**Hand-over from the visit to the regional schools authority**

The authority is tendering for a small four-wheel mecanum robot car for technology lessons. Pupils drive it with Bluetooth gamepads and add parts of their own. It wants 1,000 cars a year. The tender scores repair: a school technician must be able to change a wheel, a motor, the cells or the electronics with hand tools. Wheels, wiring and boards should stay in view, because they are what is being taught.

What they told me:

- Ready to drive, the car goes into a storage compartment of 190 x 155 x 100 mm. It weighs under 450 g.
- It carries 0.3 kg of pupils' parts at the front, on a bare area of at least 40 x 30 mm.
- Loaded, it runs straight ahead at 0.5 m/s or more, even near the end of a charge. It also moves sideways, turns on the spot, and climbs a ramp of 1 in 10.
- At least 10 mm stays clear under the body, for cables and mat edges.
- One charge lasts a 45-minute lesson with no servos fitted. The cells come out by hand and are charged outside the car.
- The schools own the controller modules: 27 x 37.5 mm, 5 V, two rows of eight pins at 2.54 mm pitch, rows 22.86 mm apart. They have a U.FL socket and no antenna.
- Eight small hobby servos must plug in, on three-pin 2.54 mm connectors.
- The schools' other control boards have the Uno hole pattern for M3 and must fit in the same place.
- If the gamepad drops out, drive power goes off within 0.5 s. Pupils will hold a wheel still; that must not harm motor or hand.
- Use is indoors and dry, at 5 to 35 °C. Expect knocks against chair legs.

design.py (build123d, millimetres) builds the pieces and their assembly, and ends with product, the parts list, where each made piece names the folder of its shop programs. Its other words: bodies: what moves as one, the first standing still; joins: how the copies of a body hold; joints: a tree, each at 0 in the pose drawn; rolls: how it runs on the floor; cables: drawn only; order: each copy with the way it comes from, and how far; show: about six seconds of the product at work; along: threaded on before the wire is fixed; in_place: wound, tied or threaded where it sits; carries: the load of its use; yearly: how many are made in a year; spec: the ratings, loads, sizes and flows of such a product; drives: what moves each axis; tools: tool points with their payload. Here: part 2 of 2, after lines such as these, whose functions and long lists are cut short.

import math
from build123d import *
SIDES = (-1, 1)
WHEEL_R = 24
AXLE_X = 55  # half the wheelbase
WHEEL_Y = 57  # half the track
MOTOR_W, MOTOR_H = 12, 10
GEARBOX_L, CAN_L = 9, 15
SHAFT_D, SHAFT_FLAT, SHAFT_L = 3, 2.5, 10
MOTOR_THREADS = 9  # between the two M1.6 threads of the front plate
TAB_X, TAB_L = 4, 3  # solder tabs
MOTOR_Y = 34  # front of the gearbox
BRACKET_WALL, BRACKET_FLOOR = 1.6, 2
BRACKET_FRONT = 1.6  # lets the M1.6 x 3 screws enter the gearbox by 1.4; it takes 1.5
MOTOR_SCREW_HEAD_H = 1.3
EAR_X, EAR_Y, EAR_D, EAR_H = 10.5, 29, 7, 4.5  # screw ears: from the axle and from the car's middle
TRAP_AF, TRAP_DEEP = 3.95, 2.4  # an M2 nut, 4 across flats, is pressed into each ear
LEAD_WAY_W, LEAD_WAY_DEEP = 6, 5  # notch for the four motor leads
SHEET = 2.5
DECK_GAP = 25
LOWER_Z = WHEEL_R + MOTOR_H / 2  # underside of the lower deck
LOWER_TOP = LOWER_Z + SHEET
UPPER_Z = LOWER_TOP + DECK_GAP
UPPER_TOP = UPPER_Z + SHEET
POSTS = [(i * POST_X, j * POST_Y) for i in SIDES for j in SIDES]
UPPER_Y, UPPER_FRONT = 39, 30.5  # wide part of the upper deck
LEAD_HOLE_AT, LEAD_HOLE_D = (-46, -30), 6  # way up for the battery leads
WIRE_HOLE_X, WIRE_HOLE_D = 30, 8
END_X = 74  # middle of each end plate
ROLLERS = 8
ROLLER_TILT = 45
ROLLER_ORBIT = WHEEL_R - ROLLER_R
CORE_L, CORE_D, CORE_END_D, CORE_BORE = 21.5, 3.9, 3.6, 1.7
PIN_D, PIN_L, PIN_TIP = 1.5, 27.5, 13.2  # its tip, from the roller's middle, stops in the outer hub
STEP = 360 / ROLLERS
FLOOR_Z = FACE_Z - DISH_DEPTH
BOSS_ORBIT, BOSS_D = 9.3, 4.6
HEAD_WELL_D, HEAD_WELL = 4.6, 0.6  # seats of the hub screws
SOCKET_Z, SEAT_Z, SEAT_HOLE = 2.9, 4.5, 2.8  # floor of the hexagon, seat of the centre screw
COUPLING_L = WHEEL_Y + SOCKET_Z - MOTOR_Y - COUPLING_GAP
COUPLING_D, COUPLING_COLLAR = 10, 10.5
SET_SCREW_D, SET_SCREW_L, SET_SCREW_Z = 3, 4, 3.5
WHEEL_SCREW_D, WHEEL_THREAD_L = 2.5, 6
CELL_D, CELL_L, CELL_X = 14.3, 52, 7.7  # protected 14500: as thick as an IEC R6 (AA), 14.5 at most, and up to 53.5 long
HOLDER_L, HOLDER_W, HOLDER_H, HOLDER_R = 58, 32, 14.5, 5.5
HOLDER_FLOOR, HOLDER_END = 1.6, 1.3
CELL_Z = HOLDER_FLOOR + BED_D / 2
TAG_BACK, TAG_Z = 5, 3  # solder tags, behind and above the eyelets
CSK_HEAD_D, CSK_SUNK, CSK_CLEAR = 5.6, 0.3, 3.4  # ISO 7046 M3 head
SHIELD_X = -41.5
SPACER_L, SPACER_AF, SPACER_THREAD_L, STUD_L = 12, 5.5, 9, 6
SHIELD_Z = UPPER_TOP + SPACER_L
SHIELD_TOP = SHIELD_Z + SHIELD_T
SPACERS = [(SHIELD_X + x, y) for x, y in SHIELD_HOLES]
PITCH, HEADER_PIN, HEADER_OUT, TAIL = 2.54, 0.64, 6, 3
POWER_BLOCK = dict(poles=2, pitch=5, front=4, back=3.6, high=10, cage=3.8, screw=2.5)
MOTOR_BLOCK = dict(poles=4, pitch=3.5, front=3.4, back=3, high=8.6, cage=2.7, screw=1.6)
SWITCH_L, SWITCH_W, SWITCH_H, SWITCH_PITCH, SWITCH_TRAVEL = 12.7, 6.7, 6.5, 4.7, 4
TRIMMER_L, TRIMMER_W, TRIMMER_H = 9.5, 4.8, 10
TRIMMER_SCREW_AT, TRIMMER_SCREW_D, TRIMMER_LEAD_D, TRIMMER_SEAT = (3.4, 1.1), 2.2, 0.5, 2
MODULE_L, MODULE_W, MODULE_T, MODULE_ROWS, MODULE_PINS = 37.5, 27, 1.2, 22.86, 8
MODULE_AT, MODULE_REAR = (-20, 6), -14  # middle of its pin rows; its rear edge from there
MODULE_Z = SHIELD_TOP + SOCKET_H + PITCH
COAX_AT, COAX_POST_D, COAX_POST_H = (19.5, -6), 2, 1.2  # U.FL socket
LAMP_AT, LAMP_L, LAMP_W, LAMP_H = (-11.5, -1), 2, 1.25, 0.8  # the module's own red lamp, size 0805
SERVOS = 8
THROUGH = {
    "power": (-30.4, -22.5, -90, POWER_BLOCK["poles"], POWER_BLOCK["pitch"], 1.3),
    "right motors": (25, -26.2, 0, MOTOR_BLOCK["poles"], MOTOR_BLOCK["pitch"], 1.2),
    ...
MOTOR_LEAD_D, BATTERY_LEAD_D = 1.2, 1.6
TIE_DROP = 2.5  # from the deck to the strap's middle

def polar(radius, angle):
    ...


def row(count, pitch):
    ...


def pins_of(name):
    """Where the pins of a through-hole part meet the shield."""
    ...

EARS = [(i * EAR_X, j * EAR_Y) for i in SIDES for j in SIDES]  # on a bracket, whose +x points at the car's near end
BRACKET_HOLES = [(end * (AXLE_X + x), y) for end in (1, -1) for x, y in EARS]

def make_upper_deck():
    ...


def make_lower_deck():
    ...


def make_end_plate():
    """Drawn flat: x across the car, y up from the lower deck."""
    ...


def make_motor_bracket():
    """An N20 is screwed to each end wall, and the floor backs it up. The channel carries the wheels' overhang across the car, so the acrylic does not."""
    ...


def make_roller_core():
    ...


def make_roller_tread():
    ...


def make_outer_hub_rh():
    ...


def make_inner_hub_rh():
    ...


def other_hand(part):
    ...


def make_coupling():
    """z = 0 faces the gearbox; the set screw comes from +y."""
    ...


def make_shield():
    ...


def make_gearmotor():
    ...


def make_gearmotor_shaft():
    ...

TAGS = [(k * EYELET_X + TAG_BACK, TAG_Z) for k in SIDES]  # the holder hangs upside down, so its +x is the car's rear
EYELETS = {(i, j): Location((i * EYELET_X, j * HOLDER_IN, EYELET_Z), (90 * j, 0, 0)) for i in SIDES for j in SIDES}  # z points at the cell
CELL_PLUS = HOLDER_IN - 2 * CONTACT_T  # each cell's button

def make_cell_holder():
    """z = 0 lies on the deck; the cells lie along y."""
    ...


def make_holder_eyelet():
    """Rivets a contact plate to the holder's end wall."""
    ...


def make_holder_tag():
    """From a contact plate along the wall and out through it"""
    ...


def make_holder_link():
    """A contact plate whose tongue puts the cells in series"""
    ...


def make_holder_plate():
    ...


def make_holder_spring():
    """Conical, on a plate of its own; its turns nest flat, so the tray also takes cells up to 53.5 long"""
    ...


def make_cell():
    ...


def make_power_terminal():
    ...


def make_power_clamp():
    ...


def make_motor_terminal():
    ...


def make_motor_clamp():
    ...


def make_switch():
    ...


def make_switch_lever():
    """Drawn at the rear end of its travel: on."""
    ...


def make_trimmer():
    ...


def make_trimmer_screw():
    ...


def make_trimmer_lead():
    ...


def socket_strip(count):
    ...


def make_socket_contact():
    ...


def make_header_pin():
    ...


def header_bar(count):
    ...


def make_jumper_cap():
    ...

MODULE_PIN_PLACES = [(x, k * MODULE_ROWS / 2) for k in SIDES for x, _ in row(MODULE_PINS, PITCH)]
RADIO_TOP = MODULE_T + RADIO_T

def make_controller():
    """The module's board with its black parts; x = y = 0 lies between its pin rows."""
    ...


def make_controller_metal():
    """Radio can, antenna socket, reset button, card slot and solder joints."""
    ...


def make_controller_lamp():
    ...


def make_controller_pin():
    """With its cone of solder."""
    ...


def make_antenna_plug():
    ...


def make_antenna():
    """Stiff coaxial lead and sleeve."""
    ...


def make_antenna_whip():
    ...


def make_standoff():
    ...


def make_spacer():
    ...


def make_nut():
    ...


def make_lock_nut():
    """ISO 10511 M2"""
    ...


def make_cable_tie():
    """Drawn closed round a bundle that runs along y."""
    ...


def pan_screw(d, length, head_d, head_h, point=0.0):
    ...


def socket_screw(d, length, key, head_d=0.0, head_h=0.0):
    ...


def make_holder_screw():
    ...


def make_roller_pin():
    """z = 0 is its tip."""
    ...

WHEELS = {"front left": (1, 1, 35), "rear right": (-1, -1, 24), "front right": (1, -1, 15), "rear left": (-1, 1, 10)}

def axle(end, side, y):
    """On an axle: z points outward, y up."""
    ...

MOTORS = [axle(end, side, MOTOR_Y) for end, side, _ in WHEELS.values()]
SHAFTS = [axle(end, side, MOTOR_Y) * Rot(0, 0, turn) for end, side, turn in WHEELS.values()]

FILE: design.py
HUBS = [axle(end, side, WHEEL_Y) * Rot(0, 0, turn) for end, side, turn in WHEELS.values()]
HANDS = [end * side for end, side, _ in WHEELS.values()]
COUPLINGS = [hub * Pos(0, 0, SOCKET_Z - COUPLING_L) for hub in HUBS]
BRACKETS = [Location(Plane((end * AXLE_X, 0, LOWER_Z), x_dir=(end, 0, 0), z_dir=(0, 0, -1))) for end in (1, -1)]
ROLLER_PLACES = [hub * Rot(0, 0, k * STEP) * Location((ROLLER_ORBIT, 0, 0), (-hand * ROLLER_TILT, 0, 0))
                 for hub, hand in zip(HUBS, HANDS) for k in range(ROLLERS)]
OVER = Rot(180, 0, 0)
HOLDER = Location((0, 0, LOWER_Z), (0, 180, 0))
MODULE = Pos(SHIELD_X + MODULE_AT[0], MODULE_AT[1], MODULE_Z)
ANTENNA = MODULE * Pos(*COAX_AT, RADIO_TOP)
TIES = [Location((x, y, z - TIE_DROP), (90, 0, 0)) for x, y, z in [(-WIRE_HOLE_X, 0, LOWER_Z), (WIRE_HOLE_X, 0, LOWER_Z), (*LEAD_HOLE_AT, UPPER_Z)]]


def on_shield(name):
    x, y, turn = THROUGH[name][:3]
    return Location((SHIELD_X + x, y, SHIELD_TOP), (0, 0, turn))


def poles_of(*names):
    return [on_shield(name) * Pos(*spot) for name in names for spot in row(*THROUGH[name][3:5])]


# The housings on the shield, by the piece that forms their poles.
HOUSINGS = {
    "Power clamp": {"power": "Power terminal-1"},
    "Motor clamp": {"right motors": "Motor terminal-1", "left motors": "Motor terminal-2"},
    "Trimmer lead": {"trimmer": "Trimmer-1"},
    "Socket contact": {"module near": "Module socket-1", "module far": "Module socket-2", "audio": "Audio socket-1"},
    "Header pin": {"servo signal": "Servo signal bar-1", "servo plus": "Servo plus bar-1", "servo minus": "Servo minus bar-1",
                   "display": "Display bar-1", "jumper": "Jumper bar-1"},
}


if __name__ == "__main__":
    end_plate, standoff, spacer, nut, cell = make_end_plate(), make_standoff(), make_spacer(), make_nut(), make_cell()
    bracket, motor, shaft, coupling = make_motor_bracket(), make_gearmotor(), make_gearmotor_shaft(), make_coupling()
    outer_rh, inner_rh = make_outer_hub_rh(), make_inner_hub_rh()
    outer_lh, inner_lh = other_hand(outer_rh), other_hand(inner_rh)
    core, tread, pin = make_roller_core(), make_roller_tread(), make_roller_pin()
    m3_screw, holder_screw = pan_screw(3, 8, 5.6, 2.4), make_holder_screw()
    bracket_screw, lock_nut, motor_screw = socket_screw(2, 8, 1.5, 3.8, 2), make_lock_nut(), pan_screw(1.6, 3, 3.2, MOTOR_SCREW_HEAD_H)
    hub_screw, spacer_screw, tie = pan_screw(2.2, 13, 4.2, 1.8, 1.8), pan_screw(3, 10, 5.6, 2.4), make_cable_tie()
    set_screw, wheel_screw = socket_screw(SET_SCREW_D, SET_SCREW_L, 1.5), socket_screw(WHEEL_SCREW_D, 6, 2, 4.5, 2.5)
    eyelet, tag, spring = make_holder_eyelet(), make_holder_tag(), make_holder_spring()
    motor_terminal, motor_clamp, power_clamp = make_motor_terminal(), make_motor_clamp(), make_power_clamp()
    module_socket, servo_bar, trimmer_lead = socket_strip(MODULE_PINS), header_bar(SERVOS), make_trimmer_lead()
    contact, header_pin, controller_pin = make_socket_contact(), make_header_pin(), make_controller_pin()
    assembly = Compound(children=[
        Pos(0, 0, LOWER_Z) * make_lower_deck(),  # Lower deck-1
        Pos(0, 0, UPPER_Z) * make_upper_deck(),  # Upper deck-1
        *[Location(Plane((k * END_X - SHEET / 2, 0, LOWER_TOP), x_dir=(0, 1, 0), z_dir=(1, 0, 0))) * end_plate for k in SIDES],  # End plate
        *[Pos(x, y, LOWER_TOP) * standoff for x, y in POSTS],  # Standoff
        *[Pos(x, y, LOWER_Z) * OVER * m3_screw for x, y in POSTS],  # Deck screw
        *[Pos(x, y, UPPER_TOP) * m3_screw for x, y in POSTS],  # Deck screw
        *[place * motor for place in MOTORS],  # Gearmotor
        *[place * shaft for place in SHAFTS],  # Gearmotor shaft
        *[place * bracket for place in BRACKETS],  # Motor bracket
        *[place * Pos(x, 0, BRACKET_FRONT) * motor_screw for place in MOTORS for x, _ in row(2, MOTOR_THREADS)],  # Motor screw
        *[Pos(x, y, LOWER_TOP) * bracket_screw for x, y in BRACKET_HOLES],  # Bracket screw
        *[place * Location((x, y, EAR_H - TRAP_DEEP), (0, 0, 30)) * lock_nut for place in BRACKETS for x, y in EARS],  # Bracket nut
        *[place * coupling for place in COUPLINGS],  # Coupling
        *[place * Location((0, SHAFT_FLAT - SHAFT_D / 2 + SET_SCREW_L, SET_SCREW_Z), (-90, 0, 0)) * set_screw for place in COUPLINGS],  # Set screw
        *[place * outer_rh for place in HUBS[:2]],  # Outer hub RH
        *[place * outer_lh for place in HUBS[2:]],  # Outer hub LH
        *[place * OVER * inner_rh for place in HUBS[:2]],  # Inner hub RH
        *[place * OVER * inner_lh for place in HUBS[2:]],  # Inner hub LH
        *[place * OVER * Pos(*polar(BOSS_ORBIT, 90 * k), FLOOR_Z - HEAD_WELL) * hub_screw for place in HUBS for k in range(4)],  # Hub screw
        *[place * Pos(0, 0, SEAT_Z) * wheel_screw for place in HUBS],  # Wheel screw
        *[place * core for place in ROLLER_PLACES],  # Roller core
        *[place * tread for place in ROLLER_PLACES],  # Roller tread
        *[place * Pos(0, 0, PIN_TIP) * pin for place in ROLLER_PLACES],  # Roller pin
        HOLDER * make_cell_holder(),  # Cell holder-1
        *[HOLDER * place * eyelet for place in EYELETS.values()],  # Holder eyelet
        *[HOLDER * EYELETS[k, -1] * tag for k in SIDES],  # Holder tag
        HOLDER * EYELETS[1, 1] * make_holder_link(),  # Holder link-1
        HOLDER * EYELETS[-1, -1] * make_holder_plate(),  # Holder plate-1
        *[HOLDER * EYELETS[k, -k] * spring for k in SIDES],  # Holder spring
        *[HOLDER * Pos(k * CELL_X, 0, HOLDER_FLOOR - CSK_SUNK) * holder_screw for k in SIDES],  # Holder screw
        *[Pos(-k * CELL_X, 0, LOWER_TOP) * nut for k in SIDES],  # Holder nut
        *[HOLDER * Location((k * CELL_X, k * (CELL_PLUS - CELL_L), CELL_Z), (-90 * k, 0, 0)) * cell for k in SIDES],  # Cell
        *[Pos(x, y, UPPER_TOP) * spacer for x, y in SPACERS],  # Spacer
        *[Pos(x, y, UPPER_Z) * OVER * spacer_screw for x, y in SPACERS],  # Spacer screw
        *[Pos(x, y, SHIELD_TOP) * nut for x, y in SPACERS],  # Spacer nut
        Pos(SHIELD_X, 0, SHIELD_Z) * make_shield(),  # Shield-1
        on_shield("power") * make_power_terminal(),  # Power terminal-1
        *[place * power_clamp for place in poles_of(*HOUSINGS["Power clamp"])],  # Power clamp
        *[on_shield(name) * motor_terminal for name in HOUSINGS["Motor clamp"]],  # Motor terminal
        *[place * motor_clamp for place in poles_of(*HOUSINGS["Motor clamp"])],  # Motor clamp
        on_shield("switch") * make_switch(),  # Switch-1
        on_shield("switch") * make_switch_lever(),  # Switch lever-1
        on_shield("trimmer") * make_trimmer(),  # Trimmer-1
        on_shield("trimmer") * Pos(*TRIMMER_SCREW_AT, TRIMMER_H) * make_trimmer_screw(),  # Trimmer screw-1
        *[place * trimmer_lead for place in poles_of(*HOUSINGS["Trimmer lead"])],  # Trimmer lead
        *[on_shield(name) * module_socket for name in ("module near", "module far")],  # Module socket
        on_shield("audio") * socket_strip(7),  # Audio socket-1
        *[place * contact for place in poles_of(*HOUSINGS["Socket contact"])],  # Socket contact
        on_shield("servo signal") * servo_bar,  # Servo signal bar-1
        on_shield("servo plus") * servo_bar,  # Servo plus bar-1
        on_shield("servo minus") * servo_bar,  # Servo minus bar-1
        on_shield("display") * header_bar(4),  # Display bar-1
        on_shield("jumper") * header_bar(2),  # Jumper bar-1
        *[place * header_pin for place in poles_of(*HOUSINGS["Header pin"])],  # Header pin
        on_shield("jumper") * Pos(0, 0, PITCH) * make_jumper_cap(),  # Jumper cap-1
        MODULE * make_controller(),  # Controller-1
        MODULE * make_controller_metal(),  # Controller metal-1
        MODULE * Pos(*LAMP_AT, MODULE_T) * make_controller_lamp(),  # Controller lamp-1
        *[MODULE * Pos(x, y) * controller_pin for x, y in MODULE_PIN_PLACES],  # Controller pin
        ANTENNA * make_antenna_plug(),  # Antenna plug-1
        ANTENNA * make_antenna(),  # Antenna-1
        ANTENNA * make_antenna_whip(),  # Antenna whip-1
        *[place * tie for place in TIES],  # Cable tie
    ])


# ================================================================ product
def copies(name, count, first=1):
    return [f"{name}-{k}" for k in range(first, first + count)]


def made(folder, material, finish):
    return {"folder": folder, "material": material, "finish": finish}


def unit(name, material, finish, grams, **more):
    return {"bought": name, "material": material, "finish": finish, "grams": grams, **more}


def thread(male, d, pitch, start, end, x=0):
    return {"male": male, "d": d, "pitch": pitch, "from": [x, 0, start], "to": [x, 0, end]}


def way_of(place):
    return list(place.z_axis.direction)


def lead(d, colour, points):
    """A lead on the frame. It leaves its terminal straight, and then runs at each point from the point before toward the next."""
    spots = [Vector(p) for p in points]
    runs = [(b - a).normalized() for a, b in zip(spots, spots[1:])]
    ways = [runs[0], runs[0], *[(a + b).normalized() for a, b in zip(runs[1:], runs[2:])], runs[-1]]
    return {"d": d, "finish": f"{colour} plastic", "through": [["frame", list(p), list(w)] for p, w in zip(spots, ways)]}


def motor_lead(colour, wheel, pole, outer_tab, loop):
    """From a pole of the terminal on the wheel's side, along its loop, through the lower deck, the tie and the bracket's notch to a tab of its motor."""
    end, side, _ = WHEELS[wheel]
    x, y = pins_of("left motors" if side > 0 else "right motors")[pole]
    z = SHIELD_TOP + 3
    start = [(SHIELD_X + x, y, z), (SHIELD_X + x, y + side * MOTOR_BLOCK["front"], z)]
    layer = -1 if outer_tab else 1  # the four leads of an axle pass the tie two by two
    hole, across, tie = WIRE_HOLE_X + layer * 0.65, side * 0.65, LOWER_Z - TIE_DROP
    tab_y = side * (MOTOR_Y - GEARBOX_L - CAN_L - TAB_L + 0.4)
    down = [(hole - 4, 2 * across, LOWER_TOP + 6 + layer * 0.4), (hole - 0.6, across, tie + 4.5), (hole + 0.5, across, tie - 1.5)]
    wall, high = AXLE_X - MOTOR_W / 2 - BRACKET_WALL, LOWER_Z - LEAD_WAY_DEEP / 2 + layer * 0.7
    under = [(WIRE_HOLE_X + 5, across, high - 3.8), (wall - 7, across, high - 1.8), (wall - 1, across, high)]
    if outer_tab:
        under += [(AXLE_X - 1, side, high - 0.5), (AXLE_X + TAB_X - 1, side * 3.3, WHEEL_R + 0.5)]
    else:
        under += [(AXLE_X - TAB_X - 1, side * 3, high - 1.2)]
    under.append((AXLE_X + (TAB_X if outer_tab else -TAB_X), tab_y, WHEEL_R))
    return lead(MOTOR_LEAD_D, colour, start + loop + [(end * px, py, pz) for px, py, pz in down + under])


def battery_lead(colour, pole, tag, loop, slant):
    """From the power terminal along its loop, down through the upper deck and the tie, and slanting to a tag of the holder."""
    x, y = pins_of("power")[pole]
    z = SHIELD_TOP + 3.3
    start = [(SHIELD_X + x, y, z), (SHIELD_X + x - POWER_BLOCK["front"], y, z)]
    across = LEAD_HOLE_AT[1] + (2 * tag - 1) * BATTERY_LEAD_D / 2
    down = [(LEAD_HOLE_AT[0], across, UPPER_Z - TIE_DROP + rise) for rise in (3.5, -1.5)]
    return lead(BATTERY_LEAD_D, colour, start + loop + down + slant + [(-TAGS[tag][0], -HOLDER_L / 2 - BATTERY_LEAD_D / 2, LOWER_Z - TAG_Z)])


def wheel_copies(n):
    """The copies of the n-th wheel: outer hub, inner hub, cores, treads, pins, hub screws."""
    hand = f"{'RH' if n < 2 else 'LH'}-{n % 2 + 1}"
    rollers = [copies(name, ROLLERS, n * ROLLERS + 1) for name in ("Roller core", "Roller tread", "Roller pin")]
    return f"Outer hub {hand}", f"Inner hub {hand}", *rollers, copies("Hub screw", 4, 4 * n + 1)


UP, DOWN = [0, 0, 1], [0, 0, -1]
bodies, joints, drives, tyres, pressed, wheel_steps, motor_steps = {"frame": []}, [], [], [], [], [], []
for n, name in enumerate(WHEELS):
    outer, inner, cores, treads, pins, screws = wheel_copies(n)
    wheel, number, outward = f"{name} wheel", n + 1, way_of(HUBS[n])
    inward = [-v for v in outward]
    bodies[wheel] = [f"Gearmotor shaft-{number}", f"Coupling-{number}", f"Set screw-{number}", f"Wheel screw-{number}", outer, inner, *pins, *screws]
    joints.append({"name": wheel, "type": "hinge", "on": "frame", "moves": wheel, "at": list(HUBS[n].position), "axis": [0, 1, 0]})
    # The motor gives 0.04 N m at 0.4 A; peak is what it gives at the bridge's limit of 0.25 A, twice what skids a wheel of the empty car.
    drives.append({"joint": wheel, "by": [f"Gearmotor-{number}", f"Gearmotor shaft-{number}"], "rated": 0.01, "peak": 0.025, "speed": 1800})
    tyres.append([wheel, *treads])
    pinning = []
    for k, place in enumerate(ROLLER_PLACES[n * ROLLERS:(n + 1) * ROLLERS]):
        roller = f"{name} roller {k + 1}"
        bodies[roller] = [cores[k], treads[k]]
        joints.append({"name": roller, "type": "hinge", "on": wheel, "moves": roller, "at": list(place.position), "axis": way_of(place)})
        along = [-v for v in way_of(place)]
        wheel_steps.append({"group": roller, "steps": [{"put": [cores[k]]}, {"put": [treads[k]], "from": along, "travel": CORE_L}]})
        # The hub is screwed shut first. One hand offers a roller between its seats, the other presses the pin home through the inner hub.
        pinning += [{"put": [f"@{roller}"], "from": list(place.x_axis.direction), "travel": 15}, {"put": [pins[k]], "from": along, "travel": PIN_L + 2}]
        pressed.append([pins[k], inner, "press"])
    wheel_steps += [
        {"group": wheel, "steps": [{"put": [outer]}, {"put": [inner], "from": inward, "travel": 20}, {"put": screws, "from": inward, "travel": 20}, *pinning]},
        {"put": [f"Coupling-{number}"], "from": outward, "travel": 12},
        {"put": [f"Set screw-{number}"], "from": list(COUPLINGS[n].y_axis.direction), "travel": 6},
        {"put": [f"@{wheel}"], "from": outward, "travel": 20},
        {"put": [f"Wheel screw-{number}"], "from": outward, "travel": 15}]
# Motors and cell holder are bought with their leads soldered on. The free ends go up through each deck as it is put on.
for number, (name, end) in enumerate([("front axle", 1), ("rear axle", -1)], 1):
    nuts = copies("Bracket nut", len(EARS), (number - 1) * len(EARS) + 1)
    pressed += [[nut, f"Motor bracket-{number}", "press"] for nut in nuts]
    steps = [{"put": [f"Motor bracket-{number}"]}, {"put": nuts, "from": DOWN, "travel": 15}]
    for n in [n for n, wheel in enumerate(WHEELS.values()) if wheel[0] == end]:
        steps += [{"put": [f"Gearmotor-{n + 1}", f"Gearmotor shaft-{n + 1}"], "from": UP, "travel": 15},
                  {"put": copies("Motor screw", 2, 2 * n + 1), "from": way_of(MOTORS[n]), "travel": 12}]
    motor_steps += [{"group": name, "steps": steps}, {"put": [f"@{name}"], "from": DOWN, "travel": 15},
                    {"put": copies("Bracket screw", len(EARS), (number - 1) * len(EARS) + 1), "from": UP, "travel": 15}]
bodies["switch lever"] = ["Switch lever-1"]
joints.append({"name": "power switch", "type": "slide", "on": "frame", "moves": "switch lever", "axis": [1, 0, 0], "range": [0, SWITCH_TRAVEL],
               "at": list((on_shield("switch") * Pos(0, 0, SWITCH_H)).position)})

POLES = {}  # the metal in each housing
for piece, housings in HOUSINGS.items():
    first = 1
    for name, housing in housings.items():
        POLES[housing] = copies(piece, THROUGH[name][3], first)
        first += THROUGH[name][3]
CONTROLLER_PINS = copies("Controller pin", 2 * MODULE_PINS)
HOLDER_METAL = [*copies("Holder eyelet", 4), *copies("Holder tag", 2), "Holder link-1", "Holder plate-1", *copies("Holder spring", 2)]

GEARMOTOR = "micro metal gear motor N20, 6 V, 300 rpm"
HOLDER_NAME = "battery holder 2 x AA, 58 x 32 x 14.5, solder tags"
POWER_NAME = "screw terminal KF301, 2 poles, 5.0 mm pitch, 300 V, 10 A"
MOTOR_NAME = "screw terminal KF350, 4 poles, 3.5 mm pitch, 150 V, 6 A"
SWITCH_NAME = "slide switch SPDT, 12.7 x 6.7, 4 mm travel, 3 A"
TRIMMER_NAME = "trimmer 3296W, 25 turns, 1 kOhm"
MODULE_NAME = "controller module with ESP32-CAM pins, 27 x 37.5, 5 V, Wi-Fi and Bluetooth, U.FL socket, reset on pin GND/R"
ANTENNA_NAME = "sleeve antenna 2.4 GHz on a stiff coaxial lead with U.FL plug"
HEADER, SOCKET = "male header strip, 2.54 mm pitch, 3 A", "female header strip, 2.54 mm pitch, 3 A"

product = {
    "name": "Mecanum wheel robot car",
    "yearly": 1000,
    "pieces": {
        "Lower deck": made("lower_deck", "acrylic", "black plastic"),
        "Upper deck": made("upper_deck", "acrylic", "black plastic"),
        "End plate": made("end_plate", "acrylic", "black plastic"),
        "Motor bracket": made("motor_bracket", "ABS", "black plastic"),
        "Coupling": {**made("coupling", "brass C360", "brass"), "threads": [
            thread(False, WHEEL_SCREW_D, 0.45, COUPLING_L, COUPLING_L - WHEEL_THREAD_L),
            {"male": False, "d": SET_SCREW_D, "pitch": 0.5, "from": [0, COUPLING_D / 2, SET_SCREW_Z], "to": [0, SHAFT_D / 2, SET_SCREW_Z]}]},
        "Outer hub RH": made("outer_hub_rh", "ABS", "black plastic"),
        "Outer hub LH": made("outer_hub_lh", "ABS", "black plastic"),
        "Inner hub RH": made("inner_hub_rh", "ABS", "black plastic"),
        "Inner hub LH": made("inner_hub_lh", "ABS", "black plastic"),
        "Roller core": made("roller_core", "PP", "black plastic"),
        "Roller tread": made("roller_tread", "TPE", "black rubber"),
        "Shield": made("shield", "FR4", "#c8281e plastic"),
        "Gearmotor": unit(GEARMOTOR, "steel", "zinc steel", 8.5, threads=[thread(False, 1.6, 0.35, 0, -1.5, x) for x, _ in row(2, MOTOR_THREADS)]),
        "Gearmotor shaft": unit(GEARMOTOR, "steel", "steel", 1.5),
        "Roller pin": unit("axle pin 1.5 x 27.5, one end knurled, spring wire 1.4310", "stainless spring steel", "steel", 0.38),
        "Bracket screw": {"bought": "ISO4762 M2x8", "finish": "zinc steel"},  # in service a hexagon key reaches it between the decks
        "Bracket nut": {"bought": "ISO10511 M2"},
        "Hub screw": {"bought": "TAPPING 2.2x13"},
        # The next four are bought with a nylon locking patch (DIN 267-28), as liquid threadlocker cracks ABS and acrylic; drawn plain
        "Deck screw": {"bought": "ISO7045 M3x8"},
        "Motor screw": {"bought": "ISO7045 M1.6x3"},
        "Set screw": {"bought": "ISO4026 M3x4"},
        "Wheel screw": {"bought": "ISO4762 M2.5x6", "finish": "blackened steel"},
        "Cable tie": unit("cable tie 2.5 x 100, nylon, 80 N", "pa66", "black plastic", 0.12, flexible=True),
        "Holder screw": unit("nylon countersunk screw M3 x 10", "nylon", "black plastic", 0.1, threads=[thread(True, 3, 0.5, -2, -10)]),
        "Holder nut": unit("nylon nut M3, black", "nylon", "black plastic", 0.05, threads=[thread(False, 3, 0.5, 0, 2.4)]),
        "Standoff": unit("hexagon standoff M3 x 25, female-female, 4.7 across flats, brass", "brass", "brass", 3.2,
                         threads=[thread(False, 3, 0.5, 0, 8), thread(False, 3, 0.5, DECK_GAP, DECK_GAP - 8)]),
        "Spacer": unit("male-female hexagon standoff M3 x 12 + 6, nylon", "nylon", "white plastic", 0.35,
                       threads=[thread(False, 3, 0.5, 0, SPACER_THREAD_L), thread(True, 3, 0.5, SPACER_L, SPACER_L + STUD_L)]),
        "Spacer screw": unit("nylon pan head screw M3 x 10", "nylon", "white plastic", 0.14, threads=[thread(True, 3, 0.5, 0, -10)]),
        "Spacer nut": unit("nylon nut M3", "nylon", "white plastic", 0.05, threads=[thread(False, 3, 0.5, 0, 2.4)]),
        "Cell holder": unit(HOLDER_NAME, "PP", "black plastic", 6.5),
        "Holder eyelet": unit(HOLDER_NAME, "brass", "brass", 0.1),
        "Holder tag": unit(HOLDER_NAME, "brass", "brass", 0.035),
        "Holder link": unit(HOLDER_NAME, "steel, nickel plated", "nickel", 0.22),
        "Holder plate": unit(HOLDER_NAME, "steel, nickel plated", "nickel", 0.2),
        "Holder spring": unit(HOLDER_NAME, "spring steel, nickel plated", "nickel", 0.3, flexible=True),
        "Cell": unit("lithium-ion cell 14500, 3.7 V, 800 mAh, 3 A, with protection circuit", "steel", "green plastic", 20),
        "Power terminal": unit(POWER_NAME, "pa66", "#1c78d2 plastic", 0.5),
        "Power clamp": unit(POWER_NAME, "brass, tinned", "tin", 0.5),
        "Motor terminal": unit(MOTOR_NAME, "pa66", "#50b964 plastic", 0.6),
        "Motor clamp": unit(MOTOR_NAME, "brass, tinned", "tin", 0.25),
        "Switch": unit(SWITCH_NAME, "zinc steel", "zinc steel", 1.5),
        "Switch lever": unit(SWITCH_NAME, "pom", "black plastic", 0.1),
        "Trimmer": unit(TRIMMER_NAME, "pbt", "#1464c8 plastic", 0.8),
        "Trimmer screw": unit(TRIMMER_NAME, "brass", "brass", 0.05),
        "Trimmer lead": unit(TRIMMER_NAME, "copper, tinned", "tin", 0.01),
        "Module socket": unit(SOCKET, "pbt", "black plastic", 0.5),
        "Audio socket": unit(SOCKET, "pbt", "black plastic", 0.45),
        "Socket contact": unit(SOCKET, "phosphor bronze", "gold", 0.04),
        "Servo signal bar": unit(HEADER, "pbt", "yellow plastic", 0.15),
        "Servo plus bar": unit(HEADER, "pbt", "red plastic", 0.15),
        "Servo minus bar": unit(HEADER, "pbt", "black plastic", 0.15),
        "Display bar": unit(HEADER, "pbt", "black plastic", 0.08),
        "Jumper bar": unit(HEADER, "pbt", "black plastic", 0.04),
        "Header pin": unit(HEADER, "brass", "tin", 0.04),
        "Jumper cap": unit("jumper cap, 2.54 mm pitch", "pbt", "#3c5a96 plastic", 0.15),
        "Controller": unit(MODULE_NAME, "FR4", "black plastic", 4),
        "Controller metal": unit(MODULE_NAME, "nickel silver", "nickel", 2),
        "Controller lamp": unit(MODULE_NAME, "epoxy", "#ff3c32 plastic", 0.01),
        "Controller pin": unit(MODULE_NAME, "brass", "tin", 0.05),
        "Antenna plug": unit(ANTENNA_NAME, "brass", "gold", 0.05),
        "Antenna": unit(ANTENNA_NAME, "brass, pvc", "black rubber", 1.6),
        "Antenna whip": unit(ANTENNA_NAME, "copper", "tin", 0.03),
    },
    "bodies": bodies,
    "joins": [
        *[[plate, deck, "glue"] for plate in copies("End plate", 2) for deck in ("Lower deck-1", "Upper deck-1")],  # annealed first, or the cut edges craze
        *pressed,
        *[[tread, core, "overmould"] for tread, core in zip(copies("Roller tread", 4 * ROLLERS), copies("Roller core", 4 * ROLLERS))],
        *[[pole, "Shield-1", "solder"] for poles in POLES.values() for pole in poles],
        ["Switch-1", "Shield-1", "solder"],
        # Header pins and socket contacts are pressed in by their maker; the trimmer's leads are potted
        *[[pole, housing, "press"] for housing, poles in POLES.items() if "terminal" not in housing for pole in poles],
        ["Trimmer screw-1", "Trimmer-1", "press"],  # it turns in its housing against the worm's friction
        *[[cell, "Cell holder-1", "snap"] for cell in copies("Cell", 2)],
        *[[part, "Controller-1", "solder"] for part in (*CONTROLLER_PINS, "Controller lamp-1")],
        # Module and jumper are held by sprung contacts, the antenna plug by its snap ring; all three unplug by hand
        *[[pin, contact, "press"] for pin, contact in zip(CONTROLLER_PINS, POLES["Module socket-1"] + POLES["Module socket-2"])],
        *[["Jumper cap-1", pin, "press"] for pin in POLES["Jumper bar-1"]],
        ["Antenna plug-1", "Controller metal-1", "press"],
    ],
    "joints": joints,
    "drives": drives,
    "tools": [{"on": "Upper deck-1", "at": [UPPER_FRONT + 10, 0, UPPER_TOP], "payload_kg": 0.3}],
    "rolls": {"along": [1, 0, 0], "wheels": tyres},  # with its wheels turning against each other it also runs sideways and spins

    # Pack: two 14500 cells, 7.4 V (8.4 full), 3 A. Red and black lead to the blue terminal, then slide switch (the stop, 3 A), 2.6 A fuse, reverse guard.
    #   Most that can be drawn, from a pack down to 6.4 V: 1.7 A by the converter and 0.8 A by four stalled motors, 2.5 A in all.
    # Motor rail: pack voltage, two DRV8848 that chop at 0.25 A a motor, so a jammed one takes 0.9 W. Duty is held to 75 %. No brakes or encoders.
    #   A PCA9685 of their own steers them at 1.5 kHz. They sleep 0.2 s after the module's last pulse on IO4, which it gives for each gamepad report.
    #   Right terminal: orange and yellow to the rear right motor, blue and purple to the front right.
    #   Left terminal: brown and green to the rear left motor, red and pink to the front left.
    # 5 V rail: TPS5430 with choke and capacitors for 3 A, set by the trimmer from 4.7 to 6 V. It feeds the module (0.35 A), the audio socket (0.3 A)
    #   and, through a 1.2 A limiter and the jumper, the servo pins. Larger servos take an outside supply, with the jumper pulled.
    # 3.3 V rail: AP2112, 0.6 A; feeds both PCA9685, the watchdog, the CH340K and the display header.
    "cables": [
        motor_lead("orange", "rear right", 0, True, [
            (-17, -36.5, 75), (-7, -36, 74), (2.5, -25, 72), (10, -9, 71), (10, 1, 71), (4, 3.5, 69.5), (-2, 0, 65),
            (-6.5, -3.5, 57.5), (-13, -5, 47.5)]),
        motor_lead("yellow", "rear right", 1, False, [
            (-13.5, -36, 73), (-3, -37, 69), (7, -28.5, 66), (13.5, -13, 65), (12.5, -2, 66), (5, 0.5, 67), (-2, -3, 64),
            (-6.5, -6, 57.5), (-13.5, -8, 46.5)]),
        motor_lead("blue", "front right", 2, True, [
            (-10, -35.5, 74), (-3, -30, 69), (2, -16, 67), (3, -4, 70), (-1, 1.5, 68), (-5.5, 0.5, 62), (-9, -1.5, 56),
            (-7, -4.5, 46), (4, -5.5, 40), (17, -4.5, 39.5)]),
        motor_lead("purple", "front right", 3, False, [
            (-7.5, -36, 70), (1, -27, 66.5), (5.5, -14, 68), (5.5, -2, 71.5), (1, 3, 71), (-4.5, 1.5, 66), (-8, -3.5, 60),
            (-10.5, -6.5, 51), (-6.5, -8, 42), (4, -8, 37), (18.5, -6.5, 38)]),
        motor_lead("red", "front left", 0, False, [
            (-7.5, 34.5, 75.8), (1, 35, 76), (8.5, 29, 75), (4, 17.5, 73), (-1, 6.5, 67.5), (-5, 2.5, 60), (-4, 1.5, 51),
            (3, 4.5, 43), (17.5, 5, 40.5)]),
        motor_lead("pink", "front left", 1, True, [
            (-10, 36, 75.8), (1, 37, 76.5), (10.5, 29.5, 74), (6, 17, 68.5), (-1, 6, 64), (-4, 1.5, 57), (-1.5, -0.5, 50),
            (6, 2, 43.5), (16.5, 3, 39.5)]),
        motor_lead("brown", "rear left", 2, False, [
            (-13.5, 36.5, 74.5), (0, 37, 73.5), (10, 31, 71), (10.5, 21, 67), (2, 11, 64), (-4, 5, 62.5), (-8.5, 2.5, 56),
            (-14.5, 2.5, 47)]),
        motor_lead("green", "rear left", 3, True, [
            (-16.5, 37.5, 75.5), (0, 39, 75.5), (14, 32, 73), (13.5, 21, 68), (4, 9.5, 63), (-2.5, 2.5, 62), (-7.5, 0.3, 56),
            (-14, 0.5, 47)]),
        battery_lead("red", 1, 0, [
            (-82, -26, 73.5), (-87.5, -29, 66), (-85, -33, 60.5), (-78, -35.5, 60), (-64, -34, 63.5), (-54, -32.5, 66.5), (-48, -31.5, 63.5)], [
            (-44, -31, 46.5), (-39, -28, 42.5), (-30, -23.5, 42.5), (-22, -23.5, 39), (-11, -27.5, 34.5), (-2, -30, 30)]),
        battery_lead("black", 0, 1, [
            (-83.5, -19.5, 73), (-88, -22.5, 68.5), (-86, -27.5, 63.5), (-71, -30, 62.5), (-60, -30, 64.5), (-52, -29.5, 64.5), (-47.5, -29, 61)], [
            (-44.5, -28, 45), (-38.5, -23, 40.5), (-29, -22, 36), (-21.5, -26, 34.5), (-17, -30, 31)]),
    ],
    "order": [
        {"put": ["Lower deck-1"]},
        *motor_steps,
        {"put": ["Cell holder-1", *HOLDER_METAL], "from": DOWN, "travel": 15},
        {"put": copies("Holder screw", 2), "from": DOWN, "travel": 25},
        {"put": copies("Holder nut", 2), "from": UP, "travel": 10},
        {"put": copies("Standoff", 4), "from": UP, "travel": 10},
        {"put": copies("Deck screw", 4), "from": DOWN, "travel": 12},
        {"put": copies("End plate", 2), "from": UP, "travel": 10},
        {"group": "top", "steps": [{"put": ["Upper deck-1"]}, {"put": copies("Spacer", 4), "from": UP, "travel": 10},
                                   {"put": copies("Spacer screw", 4), "from": DOWN, "travel": 12}]},
        {"put": ["@top"], "from": UP, "travel": 15},
        {"put": copies("Deck screw", 4, 5), "from": UP, "travel": 12},
        {"group": "shield", "steps": [{"put": ["Shield-1"]}, {"put": ["Switch-1", "Switch lever-1"], "from": UP, "travel": 15},
                                      *[{"put": [housing, *poles] + ["Trimmer screw-1"] * (housing == "Trimmer-1"), "from": UP, "travel": 15}
                                        for housing, poles in POLES.items()],
                                      {"put": ["Jumper cap-1"], "from": UP, "travel": 10}]},
        {"put": ["@shield"], "from": UP, "travel": 15},
        {"put": copies("Spacer nut", 4), "from": UP, "travel": 15},
        {"put": copies("Cable tie", 3), "in_place": "tied"},
        *wheel_steps,
        *[{"put": [cell], "from": DOWN, "travel": 15} for cell in copies("Cell", 2)],
        {"put": ["Controller-1", "Controller metal-1", "Controller lamp-1", *CONTROLLER_PINS], "from": UP, "travel": 12},
        {"put": ["Antenna plug-1", "Antenna-1", "Antenna whip-1"], "from": UP, "travel": 15},
    ],
    "show": [
        {"move": {"roll": 220}, "seconds": 1.6},
        {"move": {"roll": -150}, "seconds": 2.2},
        {"move": {"roll": 0}, "seconds": 1.3},
        {"move": {"power switch": SWITCH_TRAVEL}, "seconds": 0.5},
        {"move": {"power switch": 0}, "seconds": 0.4},
    ],
    "carries": [{"on": ["Upper deck-1"], "newtons": 3}],
    "spec": {"grams": 365, "size": [None, 138.5, 88], "volts": 7.4},
}
